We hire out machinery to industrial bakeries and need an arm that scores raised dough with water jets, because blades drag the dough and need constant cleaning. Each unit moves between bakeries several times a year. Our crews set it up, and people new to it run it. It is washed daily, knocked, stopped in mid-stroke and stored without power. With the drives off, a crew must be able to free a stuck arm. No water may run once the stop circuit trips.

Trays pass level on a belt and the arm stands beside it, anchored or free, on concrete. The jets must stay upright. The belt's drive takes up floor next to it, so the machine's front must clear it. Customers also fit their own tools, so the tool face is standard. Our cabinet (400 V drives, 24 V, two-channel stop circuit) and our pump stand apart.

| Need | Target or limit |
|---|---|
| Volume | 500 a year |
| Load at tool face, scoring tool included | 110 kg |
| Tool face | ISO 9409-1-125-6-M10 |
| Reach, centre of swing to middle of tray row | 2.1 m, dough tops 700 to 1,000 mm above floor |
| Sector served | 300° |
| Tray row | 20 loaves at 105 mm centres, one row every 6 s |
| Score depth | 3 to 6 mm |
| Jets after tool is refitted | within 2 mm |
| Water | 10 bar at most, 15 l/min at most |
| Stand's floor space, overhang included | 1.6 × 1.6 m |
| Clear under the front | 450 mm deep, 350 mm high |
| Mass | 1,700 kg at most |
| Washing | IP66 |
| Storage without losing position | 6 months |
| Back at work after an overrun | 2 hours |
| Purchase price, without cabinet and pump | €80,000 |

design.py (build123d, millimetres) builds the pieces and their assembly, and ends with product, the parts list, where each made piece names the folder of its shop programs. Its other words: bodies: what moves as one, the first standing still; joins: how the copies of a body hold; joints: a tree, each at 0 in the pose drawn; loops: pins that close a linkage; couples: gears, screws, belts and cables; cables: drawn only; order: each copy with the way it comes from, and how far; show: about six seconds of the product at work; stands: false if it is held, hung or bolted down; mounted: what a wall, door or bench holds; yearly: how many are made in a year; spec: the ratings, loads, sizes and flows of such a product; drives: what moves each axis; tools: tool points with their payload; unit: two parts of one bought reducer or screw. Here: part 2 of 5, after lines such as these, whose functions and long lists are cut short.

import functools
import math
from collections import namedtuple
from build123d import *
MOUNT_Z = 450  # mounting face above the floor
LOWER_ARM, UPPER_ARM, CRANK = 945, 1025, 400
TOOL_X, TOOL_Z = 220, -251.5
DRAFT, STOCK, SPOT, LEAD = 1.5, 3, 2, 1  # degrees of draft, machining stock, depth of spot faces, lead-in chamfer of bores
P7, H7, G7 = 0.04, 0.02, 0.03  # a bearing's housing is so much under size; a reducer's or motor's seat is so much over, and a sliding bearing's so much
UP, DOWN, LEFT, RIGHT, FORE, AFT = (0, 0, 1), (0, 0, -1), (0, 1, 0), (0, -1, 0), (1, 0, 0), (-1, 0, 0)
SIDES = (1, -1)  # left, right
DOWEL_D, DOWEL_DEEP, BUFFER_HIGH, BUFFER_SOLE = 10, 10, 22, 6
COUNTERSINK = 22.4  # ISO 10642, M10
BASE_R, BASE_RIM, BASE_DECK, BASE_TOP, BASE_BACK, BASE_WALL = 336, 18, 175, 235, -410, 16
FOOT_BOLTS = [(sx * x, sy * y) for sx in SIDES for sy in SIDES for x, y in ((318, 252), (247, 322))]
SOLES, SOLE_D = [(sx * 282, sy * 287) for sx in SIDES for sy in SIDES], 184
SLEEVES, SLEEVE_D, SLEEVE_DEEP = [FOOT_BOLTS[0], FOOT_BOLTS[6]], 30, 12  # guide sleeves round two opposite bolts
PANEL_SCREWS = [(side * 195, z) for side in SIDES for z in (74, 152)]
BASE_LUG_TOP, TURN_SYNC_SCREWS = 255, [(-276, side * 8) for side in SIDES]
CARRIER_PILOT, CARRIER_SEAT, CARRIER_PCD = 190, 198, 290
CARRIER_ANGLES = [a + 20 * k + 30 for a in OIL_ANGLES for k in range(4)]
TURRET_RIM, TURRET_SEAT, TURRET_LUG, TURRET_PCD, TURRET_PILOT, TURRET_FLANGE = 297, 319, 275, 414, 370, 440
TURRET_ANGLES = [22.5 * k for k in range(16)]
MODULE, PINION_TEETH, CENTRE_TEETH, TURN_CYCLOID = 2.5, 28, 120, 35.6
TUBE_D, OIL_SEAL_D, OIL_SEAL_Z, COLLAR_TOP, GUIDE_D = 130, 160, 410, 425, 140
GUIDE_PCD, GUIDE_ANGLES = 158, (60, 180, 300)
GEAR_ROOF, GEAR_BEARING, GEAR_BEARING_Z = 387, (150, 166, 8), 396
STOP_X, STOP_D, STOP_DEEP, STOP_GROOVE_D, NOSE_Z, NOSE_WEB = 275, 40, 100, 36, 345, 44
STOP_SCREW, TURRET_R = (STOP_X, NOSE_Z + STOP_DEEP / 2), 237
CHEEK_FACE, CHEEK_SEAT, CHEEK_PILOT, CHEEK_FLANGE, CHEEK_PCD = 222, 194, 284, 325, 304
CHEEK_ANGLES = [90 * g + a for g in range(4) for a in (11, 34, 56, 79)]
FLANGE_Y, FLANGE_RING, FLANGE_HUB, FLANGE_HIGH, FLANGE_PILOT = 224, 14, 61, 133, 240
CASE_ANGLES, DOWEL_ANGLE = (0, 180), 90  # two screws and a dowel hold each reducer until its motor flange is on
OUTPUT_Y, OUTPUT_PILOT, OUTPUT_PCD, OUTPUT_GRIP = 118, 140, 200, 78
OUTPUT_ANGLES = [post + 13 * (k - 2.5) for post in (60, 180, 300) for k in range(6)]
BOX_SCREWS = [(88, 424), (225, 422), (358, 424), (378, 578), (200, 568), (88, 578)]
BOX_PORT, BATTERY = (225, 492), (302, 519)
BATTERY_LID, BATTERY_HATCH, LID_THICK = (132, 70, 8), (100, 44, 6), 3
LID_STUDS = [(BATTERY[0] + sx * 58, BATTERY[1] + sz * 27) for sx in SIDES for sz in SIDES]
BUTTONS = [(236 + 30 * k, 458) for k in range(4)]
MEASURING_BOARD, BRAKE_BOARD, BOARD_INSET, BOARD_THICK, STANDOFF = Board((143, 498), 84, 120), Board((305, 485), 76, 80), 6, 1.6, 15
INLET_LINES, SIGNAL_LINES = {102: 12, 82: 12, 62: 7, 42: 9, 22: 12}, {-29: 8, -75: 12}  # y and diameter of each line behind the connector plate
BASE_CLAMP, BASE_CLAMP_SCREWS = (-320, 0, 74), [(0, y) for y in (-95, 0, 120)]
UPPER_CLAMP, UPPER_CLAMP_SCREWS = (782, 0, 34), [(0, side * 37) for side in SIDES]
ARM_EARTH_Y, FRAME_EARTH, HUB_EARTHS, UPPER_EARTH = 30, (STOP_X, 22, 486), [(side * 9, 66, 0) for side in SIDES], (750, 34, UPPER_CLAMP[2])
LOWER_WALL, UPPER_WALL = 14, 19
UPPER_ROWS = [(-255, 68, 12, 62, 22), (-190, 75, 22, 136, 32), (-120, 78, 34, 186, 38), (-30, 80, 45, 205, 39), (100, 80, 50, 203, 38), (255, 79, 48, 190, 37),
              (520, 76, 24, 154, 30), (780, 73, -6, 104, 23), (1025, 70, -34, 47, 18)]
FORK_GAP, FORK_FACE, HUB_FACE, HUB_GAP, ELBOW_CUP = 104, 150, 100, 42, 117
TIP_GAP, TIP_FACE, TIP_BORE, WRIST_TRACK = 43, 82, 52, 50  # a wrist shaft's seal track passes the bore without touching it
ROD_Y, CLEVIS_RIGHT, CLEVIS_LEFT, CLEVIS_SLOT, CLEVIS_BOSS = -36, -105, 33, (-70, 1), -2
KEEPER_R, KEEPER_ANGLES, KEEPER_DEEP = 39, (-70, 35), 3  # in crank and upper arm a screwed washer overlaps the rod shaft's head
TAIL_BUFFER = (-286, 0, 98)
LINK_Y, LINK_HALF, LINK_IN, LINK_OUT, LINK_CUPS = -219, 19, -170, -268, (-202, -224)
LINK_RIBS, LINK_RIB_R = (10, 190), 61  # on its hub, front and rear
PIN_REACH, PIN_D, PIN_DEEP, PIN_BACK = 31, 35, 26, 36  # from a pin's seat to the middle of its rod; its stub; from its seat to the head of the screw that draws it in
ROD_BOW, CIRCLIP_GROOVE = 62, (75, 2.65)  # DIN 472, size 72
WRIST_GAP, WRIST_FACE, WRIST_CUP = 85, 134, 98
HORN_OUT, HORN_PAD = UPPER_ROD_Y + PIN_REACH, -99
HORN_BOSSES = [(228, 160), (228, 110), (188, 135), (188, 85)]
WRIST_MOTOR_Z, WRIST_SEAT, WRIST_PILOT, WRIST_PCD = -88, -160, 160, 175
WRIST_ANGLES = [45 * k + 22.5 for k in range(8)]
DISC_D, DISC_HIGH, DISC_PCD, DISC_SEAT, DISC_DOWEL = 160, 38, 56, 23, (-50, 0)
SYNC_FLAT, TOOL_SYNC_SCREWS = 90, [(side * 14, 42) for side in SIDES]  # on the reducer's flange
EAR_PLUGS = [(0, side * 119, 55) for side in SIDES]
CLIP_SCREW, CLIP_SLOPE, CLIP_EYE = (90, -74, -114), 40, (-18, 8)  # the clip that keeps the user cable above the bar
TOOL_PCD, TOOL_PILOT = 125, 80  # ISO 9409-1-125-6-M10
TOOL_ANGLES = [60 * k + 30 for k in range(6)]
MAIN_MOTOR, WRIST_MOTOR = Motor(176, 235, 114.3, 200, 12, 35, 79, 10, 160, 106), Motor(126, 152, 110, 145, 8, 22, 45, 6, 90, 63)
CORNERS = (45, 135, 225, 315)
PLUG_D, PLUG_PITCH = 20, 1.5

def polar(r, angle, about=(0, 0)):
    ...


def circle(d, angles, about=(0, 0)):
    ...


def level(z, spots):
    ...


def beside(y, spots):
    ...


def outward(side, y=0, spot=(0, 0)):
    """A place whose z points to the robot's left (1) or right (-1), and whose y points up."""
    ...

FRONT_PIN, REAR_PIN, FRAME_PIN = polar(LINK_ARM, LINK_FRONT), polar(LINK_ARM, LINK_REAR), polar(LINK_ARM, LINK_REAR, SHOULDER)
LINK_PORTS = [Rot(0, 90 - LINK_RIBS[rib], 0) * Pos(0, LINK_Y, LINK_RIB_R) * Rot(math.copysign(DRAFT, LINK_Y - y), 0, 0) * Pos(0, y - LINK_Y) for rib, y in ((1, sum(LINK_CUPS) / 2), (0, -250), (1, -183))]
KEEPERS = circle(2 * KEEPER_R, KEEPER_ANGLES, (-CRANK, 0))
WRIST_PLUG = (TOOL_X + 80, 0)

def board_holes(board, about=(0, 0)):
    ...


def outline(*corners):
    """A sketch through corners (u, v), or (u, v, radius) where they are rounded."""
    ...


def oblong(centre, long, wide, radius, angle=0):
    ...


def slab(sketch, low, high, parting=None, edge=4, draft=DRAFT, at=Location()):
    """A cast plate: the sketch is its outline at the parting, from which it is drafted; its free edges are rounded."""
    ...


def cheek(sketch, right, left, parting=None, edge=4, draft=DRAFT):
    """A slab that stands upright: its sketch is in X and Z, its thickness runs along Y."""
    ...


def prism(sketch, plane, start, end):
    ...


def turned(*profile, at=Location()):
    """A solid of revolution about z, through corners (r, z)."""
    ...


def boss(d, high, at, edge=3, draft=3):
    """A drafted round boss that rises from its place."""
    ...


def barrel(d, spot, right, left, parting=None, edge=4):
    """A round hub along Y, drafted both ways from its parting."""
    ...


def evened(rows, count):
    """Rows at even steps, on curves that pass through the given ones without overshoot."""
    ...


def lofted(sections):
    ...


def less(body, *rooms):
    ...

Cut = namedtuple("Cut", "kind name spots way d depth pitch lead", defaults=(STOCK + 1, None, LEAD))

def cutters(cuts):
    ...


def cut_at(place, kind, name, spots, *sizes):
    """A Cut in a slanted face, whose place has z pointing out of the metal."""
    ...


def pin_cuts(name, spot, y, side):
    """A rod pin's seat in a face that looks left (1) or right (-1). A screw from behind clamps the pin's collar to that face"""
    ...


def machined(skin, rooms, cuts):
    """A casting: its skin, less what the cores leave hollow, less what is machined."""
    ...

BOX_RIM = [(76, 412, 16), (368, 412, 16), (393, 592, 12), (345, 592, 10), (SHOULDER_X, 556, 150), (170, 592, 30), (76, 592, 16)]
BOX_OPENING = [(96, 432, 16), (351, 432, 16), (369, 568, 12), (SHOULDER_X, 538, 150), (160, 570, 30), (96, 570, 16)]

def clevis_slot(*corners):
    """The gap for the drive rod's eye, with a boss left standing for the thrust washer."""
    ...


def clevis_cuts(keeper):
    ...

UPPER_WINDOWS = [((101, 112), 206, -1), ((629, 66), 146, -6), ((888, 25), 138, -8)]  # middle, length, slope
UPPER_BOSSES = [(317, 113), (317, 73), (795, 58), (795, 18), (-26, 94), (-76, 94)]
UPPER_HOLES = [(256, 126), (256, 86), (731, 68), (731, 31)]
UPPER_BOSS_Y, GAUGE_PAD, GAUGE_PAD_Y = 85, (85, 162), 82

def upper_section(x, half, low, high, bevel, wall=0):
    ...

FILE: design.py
@functools.cache
def upper_arm_skin():
    with BuildPart() as arm:
        loft([upper_section(*row) for row in evened(UPPER_ROWS, 33)])
        add(cheek(outline((-262, -2, 10), (-86, -2, 24), (-68, -80, 70), (64, -80, 70), (90, 12, 30), (250, 44, 8), (250, 66, 8), (-262, 66, 10)), -93, 93, 0, 4))  # hubs and the strip above them
        for side in SIDES:
            add(boss(124, HUB_FACE + STOCK - 88, outward(side, side * 88), 2))
        add(cheek(outline((-345, 0, 8), (-240, 2, 8), (-240, 60, 8), (-345, 57, 8)), -86, 46, 0, 4))
        add(cheek(outline((-CRANK - 60, -60, 59), (-345, -60, 50), (-318, 0, 20), (-318, 60, 8), (-CRANK - 60, 60, 59)), CLEVIS_RIGHT, CLEVIS_LEFT, 0, 4))
        add(slab(oblong(TAIL_BUFFER[:2], 76, 60, 8), 50, TAIL_BUFFER[2], 50, 2))
        add(barrel(106, (UPPER_ARM, 0), -TIP_FACE, TIP_FACE))
        add([boss(40, 18, outward(1, UPPER_BOSS_Y - 18, spot), 2, 10) for spot in UPPER_BOSSES])
        add(cheek(oblong(GAUGE_PAD, 62, 30, 5), -GAUGE_PAD_Y - STOCK, GAUGE_PAD_Y + STOCK, 0, 1.5))
    return arm.part


@functools.cache
def upper_arm_rooms():
    return [less(lofted([upper_section(*row, UPPER_WALL) for row in evened(UPPER_ROWS, 33)[2:31]]), prism(oblong((-160, 25), 124, 80, 10), Plane.XZ, -80, 80),
                 prism(oblong((UPPER_CLAMP[0], UPPER_CLAMP[2] - 25), 28, 50, 3), Plane.XZ, -80, 80),
                 boss(24, 40, Pos(UPPER_EARTH) * Pos(0, 0, -40), 2)),  # rib for the harness clamp and boss for the earth wire
            prism(oblong((5, 0), 230, 2 * HUB_GAP, 20), Plane.XY, -110, 90),  # between the hubs
            prism(oblong((1040, 0), 170, 2 * TIP_GAP, 24), Plane.XY, -80, 90),  # between the tip's ears
            prism(oblong((0, 18), 78, 46, 14), Plane.YZ, 920, 990),
            prism(oblong((782, 0), 135, 92, 28), Plane.XY, 60, 150),  # top window
            prism(oblong((0, 130), 78, 62, 20), Plane.YZ, -250, -120),  # back window
            *[cheek(oblong((TAIL_BUFFER[0], z), 42, high, 6), *ends, 0, 0) for z, high, ends in ((34, 24, (-105, 65)), (69, 15, (-33, 33)))],  # windows in the tail and under its buffer
            clevis_slot((-480, -85), (-250, -85), (-290, 4, 10), (-328, 22, 15), (-334, 85), (-480, 85)),
            *[cheek(oblong(middle, long, 50, 23, slope), -115, 115, edge=0) for middle, long, slope in UPPER_WINDOWS],
            *[cheek(oblong((-168, 31), 112, 40, 16), *sorted((side * 20, side * 100)), side * 100, 5, 3) for side in SIDES]]


UPPER_ARM_CUTS = [
    *[cut for side in SIDES for cut in (
        Cut("face", "hub", [(0, side * HUB_FACE, 0)], (0, side, 0), 128),
        Cut("bore", "elbow shaft seat", [(0, side * HUB_FACE, 0)], (0, side, 0), 60, 30),
        Cut("tap", "elbow shaft thread", [(0, side * (HUB_FACE - 30), 0)], (0, side, 0), 27, 33, 2),
        Cut("through", "wrist shaft seat", [(UPPER_ARM, side * TIP_FACE, 0)], (0, side, 0), TIP_BORE, TIP_FACE - TIP_GAP + 2),
        Cut("back", "seat of the wrist shaft's head", [(UPPER_ARM, side * (TIP_GAP + 3), 0)], (0, side, 0), 64),
        Cut("face", "calibration pad", beside(side * GAUGE_PAD_Y, [GAUGE_PAD]), (0, side, 0), 70),
        Cut("drill", "holes for user brackets", beside(side * 80, UPPER_HOLES), (0, side, 0), 18, 28))],
    *clevis_cuts(KEEPERS[1]),
    Cut("tap", "user bosses", beside(UPPER_BOSS_Y, UPPER_BOSSES), LEFT, 12, 14),
    Cut("tap", "buffer", [TAIL_BUFFER], UP, 8, 16),
    Cut("tap", "earth", [UPPER_EARTH], UP, 6, 9),
    Cut("tap", "harness clamp", [(UPPER_CLAMP[0], y, UPPER_CLAMP[2]) for _, y in UPPER_CLAMP_SCREWS], UP, 6, 11),
]


def make_upper_arm():
    return machined(upper_arm_skin(), upper_arm_rooms(), UPPER_ARM_CUTS)


# ======== Rods and link: a rod lies along x, its eyes along z

def rod_skin(length, eye, eye_wide, wide, thick, web, bow=0):
    """An I-section bar that flares into two eyes; a bowed one is cranked near both ends."""
    def edge(half, start, flare):
        knee = 190 if bow else 125
        run = [(start, bow * start / knee + half + math.copysign(flare, half), 7), (knee, bow + half, 150)]
        return run + [(length - x, y, r) for x, y, r in run[::-1]]

    with BuildPart() as rod:
        add(slab(outline(*edge(-wide / 2, 15, eye / 6), *edge(wide / 2, 15, eye / 6 - bow / 10)[::-1]), -thick / 2, thick / 2, edge=5, draft=3))
        channel = outline(*edge(11 - wide / 2, eye / 2 + 12, 7), *edge(wide / 2 - 11, eye / 2 + 12, 5)[::-1])
        add([slab(channel, *sorted((side * web / 2, side * (thick / 2 + 1))), side * (thick / 2 + 1), 3, 8) for side in SIDES], mode=Mode.SUBTRACT)
        half = eye_wide / 2 + STOCK
        add([turned((0, -half), (eye / 2 - 1, -half, 7), (eye / 2, 0), (eye / 2 - 1, half, 7), (0, half), at=Pos(x, 0)) for x in (0, length)])
    return rod.part


def levelling_cuts(length):
    eyes = [(0, 0), (length, 0)]
    return [Cut("face", "eyes", level(22, eyes), UP, 100), Cut("bore", "bearing seats", level(22, eyes), UP, 72 - P7, 33.5), Cut("through", "shoulders", level(-11.5, eyes), UP, 65, 4, lead=0),
            Cut("back", "circlip grooves", level(11.5 + CIRCLIP_GROOVE[1], eyes), UP, *CIRCLIP_GROOVE),
            Cut("face", "eyes", level(-22, eyes), DOWN, 100), Cut("bore", "seal seats", level(-22, eyes), DOWN, 72, 7)]


DRIVE_EYES = [(0, 0), (LOWER_ARM, 0)]
DRIVE_ROD_CUTS = [Cut("face", "eyes", level(28, DRIVE_EYES), UP, 124), Cut("bore", "bearing seats", level(28, DRIVE_EYES), UP, 90 - P7, 39.5), Cut("through", "shoulders", level(-11.5, DRIVE_EYES), UP, 82, 7, lead=0),
                  Cut("face", "eyes", level(-28, DRIVE_EYES), DOWN, 124), Cut("bore", "seal seats", level(-28, DRIVE_EYES), DOWN, 90, 11)]
LOWER_ROD_CUTS, UPPER_ROD_CUTS = levelling_cuts(LOWER_ARM), levelling_cuts(UPPER_ARM)


def drive_rod_skin():
    return rod_skin(LOWER_ARM, 120, 56, 60, 46, 28)


def lower_rod_skin():
    return rod_skin(LOWER_ARM, 96, 44, 50, 34, 14, ROD_BOW)


def upper_rod_skin():
    return rod_skin(UPPER_ARM, 96, 44, 48, 34, 14)


def make_drive_rod():
    return machined(drive_rod_skin(), [], DRIVE_ROD_CUTS)


def make_lower_rod():
    return machined(lower_rod_skin(), [], LOWER_ROD_CUTS)


def make_upper_rod():
    return machined(upper_rod_skin(), [], UPPER_ROD_CUTS)


@functools.cache
def link_skin():
    bars = [((0, 0), FRONT_PIN, 30), ((0, 0), REAR_PIN, 30), (REAR_PIN, FRONT_PIN, 32)]  # ends and thickness
    along = lambda a, b, short, wide, r: oblong(((a[0] + b[0]) / 2, (a[1] + b[1]) / 2), math.dist(a, b) - short, wide, r, math.degrees(math.atan2(b[1] - a[1], b[0] - a[0])))
    triangle = outline((0, 0), FRONT_PIN, REAR_PIN)
    window = Face(triangle.outer_wire().offset_2d(-34).offset_2d(13))
    with BuildPart() as link:
        add([cheek(along(a, b, 30, 46, 8), LINK_Y - thick / 2, LINK_Y + thick / 2, edge=5, draft=3) for a, b, thick in bars])
        add([cheek(along(a, b, 150, 24, 10), *sorted((LINK_Y + side * 8, LINK_Y + side * 18)), LINK_Y + side * 18, 3, 8) for a, b, _ in bars for side in SIDES], mode=Mode.SUBTRACT)
        add([barrel(84, pin, LINK_Y - LINK_HALF - STOCK, LINK_Y + LINK_HALF + STOCK, edge=6) for pin in (FRONT_PIN, REAR_PIN)])
        add(barrel(116, (0, 0), LINK_OUT - STOCK, LINK_IN + STOCK, edge=9))
        add([cheek(oblong(polar(LINK_RIB_R - 7, a), 14, 20, 3, a), LINK_OUT + 8, LINK_IN - 5, LINK_Y, 2) for a in LINK_RIBS])
        add(less(cheek(triangle, LINK_Y - 7, LINK_Y + 7, edge=0), *[cheek(window, *sorted((LINK_Y, LINK_Y + side * 8)), LINK_Y + side * 8, 0, 3) for side in SIDES]))  # webs in the corners
    return link.part


LINK_CUTS = [
    Cut("face", "hub", [(0, LINK_OUT, 0)], RIGHT, 120),
    Cut("bore", "outer bearing seat", [(0, LINK_OUT, 0)], RIGHT, 80 - P7, LINK_CUPS[1] - LINK_OUT),
    Cut("through", "shoulder", [(0, LINK_CUPS[1], 0)], RIGHT, 72, 24, lead=0),
    Cut("face", "pin bosses", beside(LINK_Y - LINK_HALF, (FRONT_PIN, REAR_PIN)), RIGHT, 88),
    *pin_cuts("rear pin seat", REAR_PIN, LINK_Y - LINK_HALF, -1),
    Cut("sink", "recess behind the front pin", beside(LINK_Y - LINK_HALF, [FRONT_PIN]), RIGHT, 38, 2 * LINK_HALF - PIN_BACK),
    Cut("face", "hub", [(0, LINK_IN, 0)], LEFT, 120),
    Cut("bore", "inner bearing seat", [(0, LINK_IN, 0)], LEFT, 80 - P7, LINK_IN - LINK_CUPS[0]),
    Cut("face", "pin bosses", beside(LINK_Y + LINK_HALF, (FRONT_PIN, REAR_PIN)), LEFT, 88),
    *pin_cuts("front pin seat", FRONT_PIN, LINK_Y + LINK_HALF, 1),
    Cut("sink", "recess behind the rear pin", beside(LINK_Y + LINK_HALF, [REAR_PIN]), LEFT, 38, 2 * LINK_HALF - PIN_BACK),
    *[cut for at in LINK_PORTS for cut in (cut_at(at, "tap", "grease port", [(0, 0)], 6, 8), cut_at(at, "drill", "grease way", [(0, 0)], 4, 26))],
]


def make_link():
    return machined(link_skin(), [], LINK_CUTS)


# ======== Wrist housing, about its pivot

@functools.cache
def wrist_housing_skin():
    with BuildPart() as wrist:
        add(slab(outline((96, -128, 10), (262, -128, 30), (326, -50, 40), (326, 50, 40), (262, 112, 50), (96, 126, 10)), -127, -101, edge=7))  # floor
        add(slab(oblong((TOOL_X, 0), 146, 146, 24), -110, WRIST_MOTOR_Z + STOCK, -110, 2))
        add(boss(42, 24, Pos(*WRIST_PLUG, -110), 2))
        add(boss(202, -WRIST_SEAT + STOCK - 120, Pos(TOOL_X, 0, -120) * Rot(180, 0, 0), 2))
        add(cheek(outline((-30, -38, 10), (72, -130, 25), (262, -130, 20), (268, -85, 40), (252, -20, 120), (274, 236, 40), (196, 236, 36), (128, 26, 55), (20, 44, 10)), -134, -104, edge=7))  # horn
        add(cheek(outline((-28, -42, 10), (112, -130, 30), (235, -130, 10), (235, -99, 10), (170, -94, 70), (36, 42, 10)), 98, 130, edge=7))
        add([barrel(114, (0, 0), *sorted((side * WRIST_GAP, side * (WRIST_FACE + STOCK))), edge=8) for side in SIDES])
        add(barrel(72, FRONT_PIN, HORN_OUT - STOCK, -115, -120))
        add([boss(32, 10, outward(1, HORN_PAD - 10, spot), 2, 10) for spot in HORN_BOSSES])
        add(cheek(oblong(FRONT_PIN, 60, 39, 18), -109, HORN_PAD, -109, 2, 8))  # calibration pad
        add(cheek(oblong((84, -42), 36, 24, 7), -112, 108, edge=2, draft=0.5))  # cross bar, over which the motor's leads run
        add(prism(oblong(CLIP_SCREW[1:], 28, 22, 5), Plane.YZ, CLIP_SCREW[0], 104))  # pad for the cable clip
        add(cheek(oblong(polar(68, 237), 36, 12, 4, 237), 108, 120, edge=2))  # tab behind the left ear
    return wrist.part


@functools.cache
def wrist_housing_rooms():
    return [cheek(outline((52, -52, 10), (90, -108, 14), (244, -108, 14), (232, -20, 100), (244, 140, 14), (190, 140, 14), (146, 4, 60), (66, 12, 10)), -145, -125, -145, 4, 5),
            cheek(outline((36, -58, 7), (114, -110, 7), (152, -106, 7), (62, -16, 7)), 118, 140, 140, 3, 5),
            cheek(outline((160, -84, 10), (236, -84, 10), (236, 52, 14), (160, 52, 14)), -111, -96, -96, 3, 5),
            cheek(oblong(FRONT_PIN, 46, 26, 12), HORN_OUT + PIN_BACK, HORN_PAD + 1, HORN_PAD + 1, 1, 8)]


WRIST_HOUSING_CUTS = [
    Cut("face", "reducer face", [(TOOL_X, 0, WRIST_SEAT)], DOWN, 206),
    Cut("bore", "reducer pilot", [(TOOL_X, 0, WRIST_SEAT)], DOWN, WRIST_PILOT + H7, 20),
    Cut("bore", "gear room", [(TOOL_X, 0, WRIST_SEAT + 20)], DOWN, 150, 24, lead=0),
    Cut("face", "motor face", [(TOOL_X, 0, WRIST_MOTOR_Z)], UP, 156),
    Cut("face", "its corners and the plug's boss", level(WRIST_MOTOR_Z, [*circle(112, CORNERS, (TOOL_X, 0)), WRIST_PLUG]), UP, 80),
    Cut("through", "motor pilot", [(TOOL_X, 0, WRIST_MOTOR_Z)], UP, WRIST_MOTOR.pilot + H7, 33),
    *[cut for side in SIDES for cut in (
        Cut("face", "ear", [(0, side * WRIST_FACE, 0)], (0, side, 0), 116),
        Cut("bore", "bearing seat", [(0, side * WRIST_FACE, 0)], (0, side, 0), 68 - P7, WRIST_FACE - WRIST_CUP),
        Cut("through", "seal seat", [(0, side * WRIST_CUP, 0)], (0, side, 0), 62, WRIST_CUP - WRIST_GAP + 2, lead=0))],
    Cut("face", "pin seat", beside(HORN_OUT, [FRONT_PIN]), RIGHT, 76),
    *pin_cuts("rod pin", FRONT_PIN, HORN_OUT, -1),
    Cut("tap", "reducer screws", level(WRIST_SEAT, circle(WRIST_PCD, WRIST_ANGLES, (TOOL_X, 0))), DOWN, 8, 18),
    Cut("tap", "motor screws", level(WRIST_MOTOR_Z, circle(WRIST_MOTOR.pcd, CORNERS, (TOOL_X, 0))), UP, 8, 18),
    Cut("tap", "oil filler", level(WRIST_MOTOR_Z, [WRIST_PLUG]), UP, PLUG_D, 33, PLUG_PITCH),
    Cut("tap", "user bosses", beside(HORN_PAD, HORN_BOSSES), LEFT, 8, 12),
    Cut("tap", "cable clip", [CLIP_SCREW], AFT, 6, 13),
    Cut("tap", "holes in the cross bar", [(84, side * 70, -30.5) for side in SIDES], UP, 8, 12),
    Cut("sink", "seats of the grease plugs", [(x, y, z + SPOT) for x, y, z in EAR_PLUGS], UP, 18, SPOT),
    Cut("tap", "grease plugs", EAR_PLUGS, UP, 10, 24, 1),
]


def make_wrist_housing():
    return machined(wrist_housing_skin(), wrist_housing_rooms(), WRIST_HOUSING_CUTS)


# ======== Turned pieces

# From start along z: the steps outside and inside, each (diameter, where it ends), with its pitch if it is a thread.
# A press fit is 0.05 over its hole, a slip fit 0.04 under; bearing seats are ground to m5. flats: (across, from, to).
Steps = namedtuple("Steps", "start outside inside flats edge", defaults=((), None, 0.8))
M5 = 0.02
ELBOW_STEPS = [(27, 69, 2), (23.5, 73), (59.96, HUB_FACE), (70, ELBOW_CUP - 1), (60 + M5, 149.5), (57, 154), (60, 166, 2)]
ELBOW_SHAFT = Steps(HUB_GAP, [*ELBOW_STEPS, (44, 176)], flats=(24, 167, 176))
LINK_SHAFT = Steps(HUB_GAP, [*ELBOW_STEPS, (50 + M5, 240.5), (47.5, 244), (50, 256, 1.5), (40, 264)], flats=(24, 257, 264))
SUPPORT_RING = Steps(140, [(70, FORK_FACE + 1), (120, 154)], [(60.1, 154)])
LINK_RING = Steps(166, [(62, 181)], [(54.7, 170), (50.1, 181)], edge=0.5)
WRIST_SHAFT = Steps(TIP_GAP, [(62, TIP_GAP + 3), (TIP_BORE + 0.05, TIP_FACE), (WRIST_TRACK, WRIST_CUP - 1), (40 + M5, 115), (37.5, 118), (40, 126, 1.5)], [(12, 119), (19, 126)])
ROD_SHAFT = Steps(KEEPER_DEEP, [(62.05, 35), (61.9, 57.5), (50 + M5, 102.5), (48.05, CLEVIS_LEFT - CLEVIS_RIGHT)], [(18, CLEVIS_LEFT - CLEVIS_RIGHT)])
THRUST_WASHER = Steps(0, [(90, 2.5), (61.9, 22.5)], [(50.1, 22.5)], edge=0.5)
ROD_SEAL = Steps(-10, [(90.08, 0), (98, 2.5)], [(62.1, 2.5)], edge=0.5)  # the clevis keeps it in
ROD_PIN = Steps(-PIN_DEEP, [(PIN_D + 0.05, 0), (68, 6), (50, 19.5), (PIN_D + M5, 42)])  # clamped with 30 kN, its collar stays down to 330 N m; the rod's pull makes 230
ROD_PIN_CUTS = [Cut("tap", "locking screw", [(0, 0, 42)], UP, 10, 22), Cut("tap", "pin screw", [(0, 0, -PIN_DEEP)], DOWN, 10, 23)]
LOCKING_WASHER = Steps(42.5, [(50, 54), (80, 58)])
LOCKING_WASHER_CUTS = [Cut("drill", "locking screw", [(0, 0, 58)], UP, 11, 16)]
STOP_PIN = Steps(2 - STOP_DEEP, [(STOP_D - 0.04, -STOP_DEEP / 2 - 6), (STOP_GROOVE_D, 6 - STOP_DEEP / 2), (STOP_D - 0.04, 0), (46, 62), (STOP_D, 127)])  # it bends in a crash, and is changed
GUIDE_SLEEVE = Steps(-SLEEVE_DEEP, [(SLEEVE_D - 0.04, SLEEVE_DEEP - 0.5)], [(21, SLEEVE_DEEP - 0.5)])
STOP_PIN_CUTS = [Cut("tap", "puller", [(0, 0, 127)], UP, 12, 20)]
CABLE_GUIDE = Steps(-12, [(GUIDE_D - 0.3, 0), (172, 26)], [(120, 14), (144, 26)], edge=2)
CABLE_GUIDE_CUTS = [Cut(kind, "screws", level(z, circle(GUIDE_PCD, GUIDE_ANGLES)), UP, d, depth) for kind, z, d, depth in (("sink", 26, 8, 4), ("drill", 22, 4.5, 23))]
PINION = Steps(0, [(52, 46), (MODULE * (PINION_TEETH + 2), 72)], [(MAIN_MOTOR.shaft + 0.02, 72)], edge=0.5)
PINION_WASHER = Steps(0, [(44, 4)], [(9, 4)], edge=0.5)
TOOL_DISC = Steps(0, [(DISC_D, DISC_HIGH)], [(TOOL_PILOT, 8), (20, DISC_HIGH - 8), (32 + H7, DISC_HIGH)], edge=1)
DISC_DRAIN, DISC_PLUG, DISC_PLUG_WAY = polar(50, 60), level(DISC_HIGH / 2, circle(DISC_D, [60])), (*polar(1, 60), 0)
TOOL_DISC_CUTS = [
    Cut("sink", "seats of the carrier screws", level(8, circle(DISC_PCD, TOOL_ANGLES)), DOWN, 23, DISC_SEAT - 8),
    Cut("drill", "carrier screws", level(DISC_SEAT, circle(DISC_PCD, TOOL_ANGLES)), DOWN, 15, DISC_HIGH - DISC_SEAT + 1),
    Cut("tap", "tool screws", level(0, circle(TOOL_PCD, TOOL_ANGLES)), DOWN, 10, 20),
    Cut("ream", "tool dowel", [(TOOL_PCD / 2, 0, 0)], DOWN, DOWEL_D, 12),
    Cut("ream", "carrier dowel", level(DISC_HIGH, [DISC_DOWEL]), UP, DOWEL_D, DOWEL_DEEP),
    Cut("sink", "O-ring recess", level(DISC_HIGH, [DISC_DRAIN]), UP, 15, 2.4),
    Cut("drill", "oil way from the reducer", level(DISC_HIGH, [DISC_DRAIN]), UP, 5, 19),
    Cut("tap", "oil drain", DISC_PLUG, DISC_PLUG_WAY, PLUG_D, 17, PLUG_PITCH),
    Cut("drill", "oil way", DISC_PLUG, DISC_PLUG_WAY, 7, 34),
    Cut("drill", "zero mark of axis 4", [(0, DISC_D / 2, DISC_HIGH - 5)], LEFT, 3, 1),
]
CENTRING_DISC = Steps(-8, [(25.05, 0), (TOOL_PILOT - 0.02, 7)])  # g6 in the tool disc's H7, for its play moves the outer jets 17 times as far
NOZZLE, NOZZLE_BORE, ORIFICE = Steps(-12.5, [(10, -2.5, 1), (8.4, 0), (14, 33), (9, 45)], flats=(12, 23, 33), edge=0.5), 5, 0.5  # stud M10x1 with an O-ring, after ISO 6149
NOZZLE_CUTS = [Cut("drill", "water way", [(0, 0, NOZZLE.start)], DOWN, NOZZLE_BORE, 54), Cut("drill", "orifice", [(0, 0, 45)], UP, ORIFICE, 2.5)]


def contour(start, steps, edge, inside=False):
    """The corners (r, z) along one side of a turned piece, with its outer edges chamfered."""
    way, corners = -1 if inside else 1, []
    for k, (d, end, *_) in enumerate(steps):
        before, after = (min(edge, way * (d - steps[j][0]) / 2) if 0 <= j < len(steps) else edge for j in (k - 1, k + 1))
        corners += [(d / 2 - way * before, start), (d / 2, start + before)] if before > 0.2 else [(d / 2, start)]
        corners += [(d / 2, end - after), (d / 2 - way * after, end)] if after > 0.2 else [(d / 2, end)]
        start = end
    return corners


def stepped(steps, cuts=()):
    hole = contour(steps.start, steps.inside, steps.edge, True) or [(0, steps.start), (0, steps.outside[-1][1])]
    with BuildPart() as piece:
        revolve(Plane.XZ * outline(*contour(steps.start, steps.outside, steps.edge), *hole[::-1]), Axis.Z)
        if steps.flats:
            across, low, high = steps.flats
            with Locations(*[(0, side * (across / 2 + 10), (low + high) / 2) for side in SIDES]):
                Box(60, 20, high - low, mode=Mode.SUBTRACT)
        if cuts:
            add(cutters(cuts), mode=Mode.SUBTRACT)
    return piece.part


def male(d, pitch, start, end):
    return {"male": True, "d": d, "pitch": pitch, "from": [0, 0, start], "to": [0, 0, end]}


def male_threads(steps):
    return [male(s[0], s[2], start, s[1]) for s, start in zip(steps.outside, [steps.start] + [s[1] for s in steps.outside]) if s[2:]]


def make_elbow_shaft():
    return stepped(ELBOW_SHAFT)


def make_link_shaft():
    return stepped(LINK_SHAFT)


def make_support_ring():
    return stepped(SUPPORT_RING)


def make_link_ring():
    return stepped(LINK_RING)


def make_wrist_shaft():
    return stepped(WRIST_SHAFT)


def make_rod_shaft():
    return stepped(ROD_SHAFT)


def make_thrust_washer():
    return stepped(THRUST_WASHER)


def make_rod_seal():
    return stepped(ROD_SEAL)


def make_rod_pin():
    return stepped(ROD_PIN, ROD_PIN_CUTS)


def make_locking_washer():
    with BuildPart() as washer:
        add(stepped(LOCKING_WASHER, LOCKING_WASHER_CUTS))
        with Locations(*LOCKING_WASHER_CUTS[0].spots):
            Cone(0, COUNTERSINK / 2, COUNTERSINK / 2, align=HANGS, mode=Mode.SUBTRACT)
    return washer.part


def make_stop_pin():
    return stepped(STOP_PIN, STOP_PIN_CUTS)


def make_guide_sleeve():
    return stepped(GUIDE_SLEEVE)


def make_cable_guide():
    return stepped(CABLE_GUIDE, CABLE_GUIDE_CUTS)


def make_pinion_washer():
    return stepped(PINION_WASHER)


def make_tool_disc():
    return stepped(TOOL_DISC, TOOL_DISC_CUTS)


def make_centring_disc():
    return stepped(CENTRING_DISC)


def make_nozzle():
    return stepped(NOZZLE, NOZZLE_CUTS)


STANDS, HANGS = (Align.CENTER, Align.CENTER, Align.MIN), (Align.CENTER, Align.CENTER, Align.MAX)
BACKLASH, KEYWAY_DEEP = 0.1, 3.3


def gear_outline(teeth):
    """Involute teeth of 20 degrees, one of them on +x."""
    pitch = MODULE * teeth / 2
    base, root, tip = pitch * math.cos(math.radians(20)), pitch - 1.25 * MODULE, pitch + MODULE
    involute = lambda r: math.tan(math.acos(base / r)) - math.acos(base / r)
    half = lambda r: math.degrees((math.pi * MODULE / 2 - BACKLASH) / 2 / pitch + involute(pitch) - involute(max(r, base)))
    radii, edges = (max(base, root), pitch, tip), []
    for k in range(teeth):
        a, b = 360 * k / teeth, 360 * (k + 1) / teeth
        for side in SIDES:
            edges.append(Edge.make_three_point_arc(*[polar(r, a + side * half(r)) for r in radii]))
            edges += [Edge.make_line(*[polar(r, a + side * half(r)) for r in (root, base)])] if base > root else []
        edges += [Edge.make_line(polar(tip, a - half(tip)), polar(tip, a + half(tip))), Edge.make_line(polar(root, a + half(root)), polar(root, b - half(root)))]
    return Face(Wire(edges))


def keyway(motor, length):
    """The groove in a hub for the motor's key, DIN 6885."""
    return Solid.make_box(motor.shaft / 2 + KEYWAY_DEEP, motor.key, length, Plane((0, -motor.key / 2, 0)))


def make_pinion():
    with BuildPart() as pinion:
        add(stepped(PINION))
        extrude(gear_outline(PINION_TEETH), 72, dir=UP, mode=Mode.INTERSECT)
        add(keyway(MAIN_MOTOR, 72), mode=Mode.SUBTRACT)
    return pinion.part


# ======== Sheet and tube

# A bent section: the corners of its outer face in a plane, its thickness and its inside radius.
Fold = namedtuple("Fold", "plane corners thick radius")
STAND_FRONT, STAND_BACK, PLATE_HALF, PLATE_THICK, SOLE_THICK, CAP_THICK = 385, -1000, 390, 40, 20, 5
GIRDER = (220, 200, 5, 10)  # wide, high, wall, corner
PLATE_UNDER = SPOT - PLATE_THICK  # the seats for the robot's feet are milled into the plate
GIRDER_Y, GIRDER_Z = PLATE_HALF + GIRDER[0] / 2, GIRDER[1] / 2 + PLATE_UNDER
PEDESTAL_FRONT, PEDESTAL_HALF = -190, 600
PEDESTAL = Fold(Plane.XY, [(STAND_BACK + 20, -PEDESTAL_HALF), (PEDESTAL_FRONT, -PEDESTAL_HALF), (PEDESTAL_FRONT, PEDESTAL_HALF), (STAND_BACK + 20, PEDESTAL_HALF)], 6, 10)
PLATE_DRAINS = Cut("drill", "drains", level(SPOT, circle(400, range(0, 360, 60), (STAND_FRONT - PLATE_HALF, 0))), UP, 8, PLATE_THICK + 1)  # under the base

TOP_PLATE_CUTS = [Cut("face", "foot seats", level(0, SOLES), UP, 172, SPOT), Cut("bore", "guide sleeves", level(0, SLEEVES), UP, SLEEVE_D, SLEEVE_DEEP),
                  Cut("tap", "foot bolts", level(0, [spot for spot in FOOT_BOLTS if spot not in SLEEVES]), UP, 20, 5 - PLATE_UNDER),
                  Cut("tap", "foot bolts in the sleeves", level(-SLEEVE_DEEP, SLEEVES), UP, 20, 5 - PLATE_UNDER - SLEEVE_DEEP)]
BAR_HALF, BAR_WIDE, BAR_TOP, BAR_SEAM, BAR_LOW = 1070, 110, -55, -80, -220
BAR_CHANNEL = Fold(Plane.YZ, [(BAR_WIDE / 2, BAR_SEAM), (BAR_WIDE / 2, BAR_TOP), (-BAR_WIDE / 2, BAR_TOP), (-BAR_WIDE / 2, BAR_SEAM)], 3, 4)
BAR_COVER = Fold(Plane.YZ, [(-BAR_WIDE / 2, BAR_SEAM), (-BAR_WIDE / 2, BAR_LOW), (BAR_WIDE / 2, BAR_LOW), (BAR_WIDE / 2, BAR_SEAM)], 1.5, 2)
SPINE_HALF, SPINE_FLAT, SPINE_DROP, SPINE_WIDE = 530, 110, 30, 100
SPINE_TOP = Fold(Plane.XZ, [(SPINE_HALF, -SPINE_DROP), (SPINE_FLAT, 0), (-SPINE_FLAT, 0), (-SPINE_HALF, -SPINE_DROP)], 8, 12)
SPINE_SCREWS, SPINE_LEDGE = circle(TOOL_PCD, (30, 150, 210, 330)), 2
# The spine is welded shut: a cap closes each end, and each screw passes through it in a tube
SPINE_TUBE_D, SPINE_TUBE_WALL, SPINE_TUBE_END = 18, 3.5, BAR_TOP - 8
SPINE_TOP_CUTS = [Cut("ream", "centring disc", [(0, 0, 0)], UP, 25, 9), Cut("ream", "dowel", [(TOOL_PCD / 2, 0, 0)], UP, 10, 9)]
BAR_END_SCREWS = [(side * 25, z) for side in SIDES for z in (-70, -100)]
BULKHEAD_CUTS = [Cut("tap", "bar end", level(CAP_THICK, BAR_END_SCREWS), UP, 6, CAP_THICK + 2)]
# The manifold's bore holds 0.23 l. It is bled and flushed through a cock at each end, and a check valve behind each nozzle keeps it full,
# so the jets start and stop with the water valve
MANIFOLD_D, MANIFOLD_WALL, MANIFOLD_HALF, MANIFOLD_Z, VALVE_X, JUNCTION_X = 20, 4, 1020, -165, 945, 625
NOZZLES = [105 * (k - 9.5) for k in range(20)]
MANIFOLD_CUTS = [Cut("drill", "nozzles", [(x, 0, -MANIFOLD_D / 2) for x in NOZZLES], DOWN, NOZZLE_BORE, 7), Cut("drill", "valve", [(VALVE_X, 0, MANIFOLD_D / 2)], UP, 8, 7),
                 *[Cut("tap", "flush elbow", [(side * MANIFOLD_HALF, 0, 0)], (side, 0, 0), 14, 13, 1.5) for side in SIDES]]
PORT_HIGH, CHECK_HIGH = 14, 26
ELBOW_REACH, ELBOW_DROP, COCK_OPENING = 16, 30, (44, 76, 10)  # each cock points down through an opening in the cover, where hose and finger reach it
HANGERS, HANGER_THICK, CLAMP_HALF, PIPE_SCREWS = (-840, -315, 315, 840), 6, 18, [(0, side * 16.5) for side in SIDES]  # pipe clamps DIN 3015, group 3
HANGER_CUTS = [Cut("tap", "pipe clamp", level(HANGER_THICK, PIPE_SCREWS), UP, 6, HANGER_THICK + 2)]
LATCHES = [(x, side) for x in (-810, -270, 270, 810) for side in SIDES]
JUNCTION_SCREWS = [(-50, -24), (50, 24)]
BRACKET_FRONT, BRACKET_OUT = 290, -205
HORN_BRACKET = Fold(Plane.XY, [(185, BRACKET_OUT), (BRACKET_FRONT, BRACKET_OUT), (BRACKET_FRONT, HORN_PAD + 5), (210, HORN_PAD + 5)], 5, 6)
COUPLER, SOCKET = (258, 14), (215, 14)
SOCKET_SCREWS = [(0, 62), (0, -62)]
PANEL_Z, PANEL_THICK, COVER_THICK = 101, 5, 4
GASKET_THICK, GASKET_FITTED = 3, 2  # closed-cell foam
POWER_INLET, SIGNAL_INLETS, WATER_INLET = (-62, 0), [(-y, 0) for y in SIGNAL_LINES], (125, 0)
POWER_INLET_SCREWS = [(sx * 65, sy * 16) for sx in SIDES for sy in SIDES]  # heavy-duty connector, size 24B
SHELF_CUTS = [Cut("tap", "harness clamp", [(BASE_CLAMP[0], y, PANEL_THICK) for _, y in BASE_CLAMP_SCREWS], UP, 6, PANEL_THICK + 2)]
TURN_SYNC_PLATE = Fold(Plane.XZ, [(-286, BASE_LUG_TOP), (-TURRET_R - 4, BASE_LUG_TOP), (-TURRET_R - 4, TURRET_RIM + 10)], 2, 2)
BATTERY_STUDS = [(0, 42), (0, -42)]


def folded(fold, start, end):
    points = [Vector(c) for c in fold.corners]
    normals = [Vector(0, 0, 1).cross(b - a).normalized() for a, b in zip(points, points[1:])]
    inner = [p + (m + n) * fold.thick / (1 + m.dot(n)) for p, m, n in zip(points, normals[:1] + normals, normals + normals[-1:])]
    run = lambda line, r: [(p.X, p.Y, r * (0 < k < len(line) - 1)) for k, p in enumerate(line)]
    return prism(outline(*run(points, fold.radius + fold.thick), *run(inner, fold.radius)[::-1]), fold.plane, start, end)


def plate(sketch, thick, *holes):
    """A flat piece with round holes, each (diameter, spots)."""
    with BuildPart() as piece:
        extrude(sketch, thick, dir=UP)
        for d, spots in holes:
            with Locations(*spots):
                Hole(d / 2)
    return piece.part


def box_tube(section, start, end):
    wide, high, wall, corner = section
    with BuildPart() as tube:
        with BuildSketch(Plane.YZ.offset(start)):
            RectangleRounded(wide, high, corner)
            RectangleRounded(wide - 2 * wall, high - 2 * wall, corner - wall, mode=Mode.SUBTRACT)
        extrude(amount=end - start)
    return tube.part


def make_sole_plate():
    middle = ((STAND_BACK + PEDESTAL_FRONT) / 2, 0)
    with BuildPart() as sole:
        add(plate(oblong(middle, 890, 1370, 20), SOLE_THICK, (26, [(middle[0] + x, side * (PEDESTAL_HALF + 40)) for x in (-390, 0, 390) for side in SIDES])))
        extrude(oblong(middle, 710, 1120, 60), SOLE_THICK, mode=Mode.SUBTRACT)
    return sole.part


def make_pedestal():
    return folded(PEDESTAL, SOLE_THICK - MOUNT_Z, PLATE_UNDER)


def make_girder():
    return box_tube(GIRDER, STAND_BACK, STAND_FRONT - CAP_THICK)


def make_girder_cap():
    return plate(oblong((0, 0), GIRDER[0], GIRDER[1], GIRDER[3]), CAP_THICK, (5, [(0, 14 - GIRDER[1] / 2)]))


def top_plate_blank():
    return prism(oblong((STAND_FRONT - PLATE_HALF, 0), 2 * PLATE_HALF, 2 * PLATE_HALF, 5), Plane.XY, PLATE_UNDER, SPOT)


def make_top_plate():
    return machined(top_plate_blank(), [], [PLATE_DRAINS, *TOP_PLATE_CUTS])


def make_connector_plate():
    with BuildPart() as panel:
        add(plate(oblong((0, 0), 420, 150, 8), PANEL_THICK, (6.6, [(y, z - PANEL_Z) for y, z in PANEL_SCREWS]), (25.4, SIGNAL_INLETS), (20.4, [WATER_INLET]),
                  (4.5, [(POWER_INLET[0] + x, y) for x, y in POWER_INLET_SCREWS])))
        extrude(oblong(POWER_INLET, 112, 36, 3), PANEL_THICK, mode=Mode.SUBTRACT)
    return panel.part


def make_clamp_shelf():
    """It carries the harness clamp behind the connector plate"""
    return less(plate(outline((BASE_BACK, -105), (BASE_CLAMP[0] + 12, -105, 8), (BASE_CLAMP[0] + 12, 130, 8), (BASE_BACK, 130)), PANEL_THICK), cutters(SHELF_CUTS))


def make_turn_sync_plate():
    """At the zero of axis 1 its notch stands under the turret's mark."""
    top = TURN_SYNC_PLATE.corners[-1][1]
    with BuildPart() as pointer:
        add(folded(TURN_SYNC_PLATE, -16, 16))
        add(prism(outline((0, top - 4), (4, top + 1), (-4, top + 1)), Plane.YZ, -BASE_R, 0), mode=Mode.SUBTRACT)
        with Locations(*level(top, TURN_SYNC_SCREWS)):
            Hole(2.25)
    return pointer.part


def make_tool_sync_plate():
    """At the zero of axis 4 its notch stands over the tool disc's mark."""
    half = [(3, -2), (10, -2, 2), (10, 26, 3), (22, 34, 3), (22, 50, 4)]
    return plate(outline((0, 2), *half, *[(-u, *rest) for u, *rest in half[::-1]]), TURN_SYNC_PLATE.thick, (4.5, TOOL_SYNC_SCREWS))


def make_button_guard():
    return plate(outline((BUTTONS[0][0] - 18, 0), (BUTTONS[-1][0] + 18, 0), (BUTTONS[-1][0] + 18, 26, 8), (BUTTONS[0][0] - 18, 26, 8)), COVER_THICK)


def make_box_cover():
    with BuildPart() as cover:
        add(plate(outline(*BOX_RIM), COVER_THICK, (6.6, BOX_SCREWS), (19.3, BUTTONS)))
        extrude(oblong(BATTERY, *BATTERY_HATCH), COVER_THICK, mode=Mode.SUBTRACT)
    return cover.part


def make_battery_lid():
    return plate(oblong(BATTERY, *BATTERY_LID), LID_THICK, (4.5, LID_STUDS))


def make_lid_gasket():
    with BuildPart() as gasket:
        add(plate(oblong(BATTERY, *BATTERY_LID), GASKET_THICK, (4.5, LID_STUDS)))
        extrude(oblong(BATTERY, *BATTERY_HATCH), GASKET_THICK, mode=Mode.SUBTRACT)
    return gasket.part


def make_box_gasket():
    with BuildPart() as gasket:
        add(plate(outline(*BOX_RIM), GASKET_THICK, (6.6, BOX_SCREWS)))
        extrude(outline(*BOX_OPENING), GASKET_THICK, mode=Mode.SUBTRACT)
    return gasket.part


def make_block_disc():
    with BuildPart() as disc:
        Cylinder(38, 1, align=STANDS)
        Hole(25.15)
    return disc.part


def make_horn_bracket():
    with BuildPart() as bracket:
        add(folded(HORN_BRACKET, -62, 177))
        add(prism(outline((-124, -70), (-90, -70), (-90, 28), (-124, 28)), Plane.YZ, 200, 300), mode=Mode.SUBTRACT)
        add(prism(outline((180, 100), (278, 100, 4), (278, 180), (180, 180)), Plane.XZ, 195, 210), mode=Mode.SUBTRACT)  # room for the rod's eye
        for y, d, spots in ((HORN_PAD, 9, HORN_BOSSES[:2]), (BRACKET_OUT, 20.4, [COUPLER]), (BRACKET_OUT, 6.6, [(SOCKET[0], SOCKET[1] + v) for _, v in SOCKET_SCREWS])):
            with Locations(*[outward(1, y, spot) for spot in spots]):
                Cylinder(d / 2, 14, mode=Mode.SUBTRACT)
    return bracket.part


def make_spine_top():
    with BuildPart() as top:
        add(folded(SPINE_TOP, -SPINE_WIDE / 2, SPINE_WIDE / 2))
        with Locations(*SPINE_SCREWS):
            Hole(5.5)
        add(cutters(SPINE_TOP_CUTS), mode=Mode.SUBTRACT)
    return top.part


def make_spine_side():
    under = -SPINE_TOP.thick - 0.1
    return plate(outline((-SPINE_HALF, BAR_TOP), (SPINE_HALF, BAR_TOP), *[(x, z + under) for x, z in SPINE_TOP.corners]), CAP_THICK)


def make_spine_cap():
    half = SPINE_WIDE / 2 - SPINE_LEDGE
    return plate(outline((-half, BAR_TOP), (half, BAR_TOP), (half, -SPINE_DROP), (-half, -SPINE_DROP)), CAP_THICK)


def make_spine_tube():
    with BuildPart() as tube:
        with BuildSketch(Plane.XY.offset(SPINE_TUBE_END)):
            Circle(SPINE_TUBE_D / 2)
            Circle(SPINE_TUBE_D / 2 - SPINE_TUBE_WALL, mode=Mode.SUBTRACT)
        extrude(amount=-SPINE_TOP.thick - SPINE_TUBE_END)
    return tube.part


def make_bar_channel():
    with BuildPart() as channel:
        add(folded(BAR_CHANNEL, -BAR_HALF, BAR_HALF))
        for d, spots in ((SPINE_TUBE_D + 0.3, SPINE_SCREWS), (16, [(VALVE_X, 0), (JUNCTION_X, 0)]), (6.6, [(JUNCTION_X + x, y) for x, y in JUNCTION_SCREWS])):
            with Locations(*spots):
                Hole(d / 2)
    return channel.part


def make_bar_cover():
    with BuildPart() as cover:
        add(folded(BAR_COVER, 0.5, BAR_HALF - 0.5))
        with Locations(*[(x, 0) for x in NOZZLES if x > 0]):
            Hole(9)
        extrude(oblong((MANIFOLD_HALF + ELBOW_REACH, 0), *COCK_OPENING), BAR_LOW, mode=Mode.SUBTRACT)
    return cover.part


def make_manifold_hanger():
    high = BAR_TOP - BAR_CHANNEL.thick - MANIFOLD_Z
    return less(plate(outline((-16, -27, 4), (16, -27, 4), (35, high), (-35, high)), HANGER_THICK), cutters(HANGER_CUTS))


def make_bar_bulkhead():
    half, high = BAR_WIDE / 2 - BAR_CHANNEL.thick - BAR_CHANNEL.radius, BAR_TOP - BAR_CHANNEL.thick
    return less(plate(outline((-half, high - 54, 8), (half, high - 54, 8), (half, high), (-half, high)), CAP_THICK), cutters(BULKHEAD_CUTS))


def make_bar_end():
    return plate(oblong((0, (BAR_TOP + BAR_LOW) / 2), BAR_WIDE + 4, BAR_TOP - BAR_LOW + 4, 5), CAP_THICK, (6.6, BAR_END_SCREWS))


def make_seam_strap():
    return plate(oblong((0, (BAR_TOP + BAR_LOW) / 2 - 4), 40, BAR_TOP - BAR_LOW - 8, 3), 1.5)


def make_manifold():
    return less(Plane.YZ * ring(MANIFOLD_D - 2 * MANIFOLD_WALL, MANIFOLD_D, -MANIFOLD_HALF, MANIFOLD_HALF), cutters(MANIFOLD_CUTS))


def make_measuring_board():
    return plate(oblong((0, 0), MEASURING_BOARD.wide, MEASURING_BOARD.high, 2), BOARD_THICK, (4.3, board_holes(MEASURING_BOARD)))


def make_brake_board():
    return plate(oblong((0, 0), BRAKE_BOARD.wide, BRAKE_BOARD.high, 2), BOARD_THICK, (4.3, board_holes(BRAKE_BOARD)))


# ======== Bought: servo motors. The face lies on z = 0, the shaft points to -z

SHAFT_SHOULDER = 8


def ring(bore, outside, low, high):
    return turned((bore / 2, low), (outside / 2, low), (outside / 2, high), (bore / 2, high))


def hexagon(across, low, high):
    return prism(outline(*circle(across / math.cos(math.pi / 6), range(0, 360, 60))), Plane.XY, low, high)


def fourfold(*corners):
    """An outline from the corners of one eighth of it."""
    quarter = [*corners, *[(v, u, r) for u, v, r in corners[::-1]]]
    return outline(*[(*polar(math.hypot(u, v), math.degrees(math.atan2(v, u)) + 90 * k), r) for k in range(4) for u, v, r in quarter])


def motor_outline(m, fluted):
    half, corner = m.square / 2, (m.pcd / 2 - 0.75 * m.bolt - 2) * math.sqrt(2)  # the corners are cut back behind the bolt heads
    if fluted:
        return fourfold((half, 0.52 * half, 3), (0.84 * half, 0.52 * half, 2), (0.84 * half, corner - 0.84 * half, 2))
    return fourfold((half, corner - half, 6))


def make_motor_case(m):
    with BuildPart() as case:
        extrude(oblong((0, 0), m.square, m.square, m.square / 12), 18)
        extrude(motor_outline(m, True), 0.77 * m.length)
        if m is MAIN_MOTOR:  # lugs and heads of the tie screws
            with Locations(*circle(1.085 * m.square, [a + side * 12 for a in CORNERS for side in SIDES])):
                add(stepped(Steps(0.6 * m.length, [(14, 0.73 * m.length), (8, 0.76 * m.length)])))
        Cylinder(m.pilot / 2 - 0.01, SHAFT_SHOULDER - 0.5, align=HANGS)
        add(ring(m.pilot - 4.7, m.pilot + 1, -6, -2), mode=Mode.SUBTRACT)
        with Locations(*circle(m.pcd, CORNERS)):
            Cylinder(m.bolt * 0.5625, 18, align=STANDS, mode=Mode.SUBTRACT)
        for d, low, high in ((m.shaft + 6, -10, m.length), (2 * m.shaft, 6, m.length), (m.stator, 22, 0.57 * m.length), (m.square - 36, 0.57 * m.length + 14, m.length)):
            add(ring(0, d, low, high), mode=Mode.SUBTRACT)
    return case.part


def motor_glands(m):
    """Where the power lead and the resolver lead leave, and which way."""
    if m is WRIST_MOTOR:
        return [(x, m.square / 2 + 17, 0.5 * m.length - 16) for x in (12, -18)], DOWN
    return [(x, -m.square / 2 - 18, z * m.length) for x, z in ((12, 0.84), (-14, 0.89))], RIGHT


def make_motor_cover(m):
    half, (spots, way) = m.square / 2, motor_glands(m)
    with BuildPart() as cover:
        extrude(Plane.XY.offset(0.77 * m.length) * motor_outline(m, m is WRIST_MOTOR), 0.23 * m.length)
        if m is WRIST_MOTOR:  # terminal box
            add(slab(oblong((0, half + 2), 84, 64, 8), 0.77 * m.length, m.length - 6, edge=0, draft=0))
            add(slab(oblong((0, half + 17.5), 84, 33, 8), 0.5 * m.length, 0.8 * m.length, edge=0, draft=0))
        add(turned((0, 0), (1.8 * half, 0), (1.8 * half, m.length - 0.22 * half), (0.45 * half, m.length, 60), (0, m.length)), mode=Mode.INTERSECT)
        add(ring(0, m.square - 36, 0, m.length - 12), mode=Mode.SUBTRACT)
        with Locations(*level(m.length - 14, circle(1.98 * half, [90 * k + a for k in range(4) for a in (-21, 21)]))):  # the cover's screws
            Cylinder(4, 10, align=STANDS)
        add([Plane(spot, z_dir=way).location * part for spot in spots for part in (hexagon(20, -19, -9), ring(0, 18, -10, 0))])
    return cover.part


def make_motor_stator(m):
    return ring(m.bore, m.stator, 26, 0.55 * m.length)


def make_motor_rotor(m):
    with BuildPart() as rotor:
        add(stepped(Steps(-m.reach, [(m.shaft, -SHAFT_SHOULDER), (m.shaft + 5, 20), (m.shaft + 12, 34), (m.bore - 1.6, 0.52 * m.length), (m.shaft + 12, 0.57 * m.length), (m.shaft + 5, 0.81 * m.length), (17, 0.92 * m.length)]), shaft_cuts(m)))
        add(prism(oblong((0, -(m.reach + SHAFT_SHOULDER) / 2), m.key, m.reach - 20, m.key / 2 - 0.1), Plane.YZ, m.shaft / 2 - 3, m.shaft / 2 + 3))  # key
    return rotor.part


def shaft_cuts(m):
    return [Cut("tap", "gear screw", [(0, 0, -m.reach)], DOWN, 8, 20)]


def make_motor_bearing(m):
    return ring(m.shaft + 5.04, 2 * m.shaft, 0, 14)


def make_motor_brake(m):
    return stepped(Steps(0.57 * m.length + 14, [(m.square - 44, 0.74 * m.length), (m.square - 60, 0.77 * m.length), (m.square - 44, 0.82 * m.length)], [(m.shaft + 6, 0.82 * m.length)]))


def make_motor_resolver(m):
    return ring(17.6, 52, 0.82 * m.length, 0.92 * m.length)


# ======== Bought: cycloidal reducers. The output face lies on z = 0

# Diameters of case, flange, spigot, carrier and its pilot; z of the flange and of the spigot's end; z of the cycloid stage and of the carrier's end;
# circle of the crankshafts; z of their gears; diameter of the input gear; holes in the flange; further holes in the case; holes in the carrier.
Reducer = namedtuple("Reducer", "case flange spigot carrier pilot flange_z stage_z cranks gears_z pinion holes case_cuts carrier_cuts")
TURN_REDUCER = Reducer(392, TURRET_FLANGE, TURRET_PILOT, 350, CARRIER_PILOT, (TURRET_RIM - BASE_TOP, TURRET_SEAT - BASE_TOP, 100), (40, 76, 95), 236, (98, 114), 155,
                       (13.5, circle(TURRET_PCD, TURRET_ANGLES)), [], [Cut("tap", "base", level(0, circle(CARRIER_PCD, CARRIER_ANGLES)), DOWN, 16, 27)])
CASE_SCREWS = level(FLANGE_Y - OUTPUT_Y - 9, circle(CHEEK_PCD, CASE_ANGLES))
OUTPUT_SCREWS, OUTPUT_SEAL = level(OUTPUT_GRIP, circle(OUTPUT_PCD, OUTPUT_ANGLES)), 225
CASE_DOWEL, OUTPUT_DOWEL = (*polar(CHEEK_PCD / 2, DOWEL_ANGLE), CHEEK_SEAT - OUTPUT_Y), (OUTPUT_PCD / 2, 0, 0)
SHOULDER_REDUCER = Reducer(CHEEK_PILOT, CHEEK_FLANGE, FLANGE_PILOT, 245, OUTPUT_PILOT, (CHEEK_SEAT - OUTPUT_Y, FLANGE_Y - OUTPUT_Y, 118), (32, 62, OUTPUT_GRIP), 118, (88, 104), 33,
                           (13.5, circle(CHEEK_PCD, CHEEK_ANGLES)),
                           [Cut("face", "screw seats", CASE_SCREWS, UP, 14.5, 10), Cut("drill", "case screws", CASE_SCREWS, UP, 9, 22), Cut("ream", "dowel", [CASE_DOWEL], DOWN, DOWEL_D, DOWEL_DEEP + 1)],
                           [Cut("drill", "output screws", OUTPUT_SCREWS, UP, 13, OUTPUT_GRIP + 1), Cut("ream", "dowel", [OUTPUT_DOWEL], DOWN, DOWEL_D, DOWEL_DEEP)])
TOOL_REDUCER = Reducer(160, 190, WRIST_PILOT, 134, 32, (31.5, WRIST_SEAT - TOOL_Z - DISC_HIGH, 71), (32, 56, 66), 84, (76, 88), 32,
                       (9, circle(WRIST_PCD, WRIST_ANGLES)), [Cut("tap", "sync plate", beside(SYNC_FLAT, TOOL_SYNC_SCREWS), LEFT, 4, 8)],
                       [Cut("tap", "tool disc", level(0, circle(DISC_PCD, TOOL_ANGLES)), DOWN, 14, 23), Cut("ream", "dowel", level(0, [DISC_DOWEL]), DOWN, DOWEL_D, DOWEL_DEEP + 1)])
GEAR_FOOT = TURN_REDUCER.stage_z[2] - GEAR_BEARING[2]  # the shoulder in the carrier on which the centre gear's lower bearing stands


def make_reducer_case(r):
    low, high, top = r.flange_z
    with BuildPart() as case:
        add(stepped(Steps(2.5, [(r.case - 0.02, low), (r.flange, high), (r.spigot - 0.02, top)], [(r.carrier + 0.1, r.stage_z[2] + 0.1), (r.carrier - 22, top)])))
        add(ring(r.spigot - 4.7, r.spigot + 1, high + 4, high + 8), mode=Mode.SUBTRACT)
        if r is TURN_REDUCER:
            with Locations((0, 0, low)), PolarLocations(TURRET_PCD / 2 - 1, len(TURRET_ANGLES)):
                Box(25, 36, TURRET_RIM - TURRET_LUG, align=HANGS)
        if r is TOOL_REDUCER:  # flats on the flange
            with Locations(*[(0, side * (SYNC_FLAT + 10), low) for side in SIDES]):
                Box(r.flange, 20, high - low, align=STANDS, mode=Mode.SUBTRACT)
        with Locations(*r.holes[1]):
            Hole(r.holes[0] / 2)
    return less(case.part, *cutters(r.case_cuts))


def reducer_posts(r, grow=0):
    """The three posts that join a carrier's plates. The shoulder's are wide, for the output screws pass through them."""
    with BuildSketch() as posts:
        if r is SHOULDER_REDUCER:
            for first, last in zip(OUTPUT_ANGLES[::6], OUTPUT_ANGLES[5::6]):
                SlotArc(Edge.make_circle(OUTPUT_PCD / 2, Plane.XY, first, last), 20 + 2 * grow)
        else:
            with Locations(*circle(0.68 * r.carrier, (60, 180, 300))):
                Circle(0.08 * r.carrier + grow)
    return prism(posts.sketch, Plane.XY, *r.stage_z[:2])
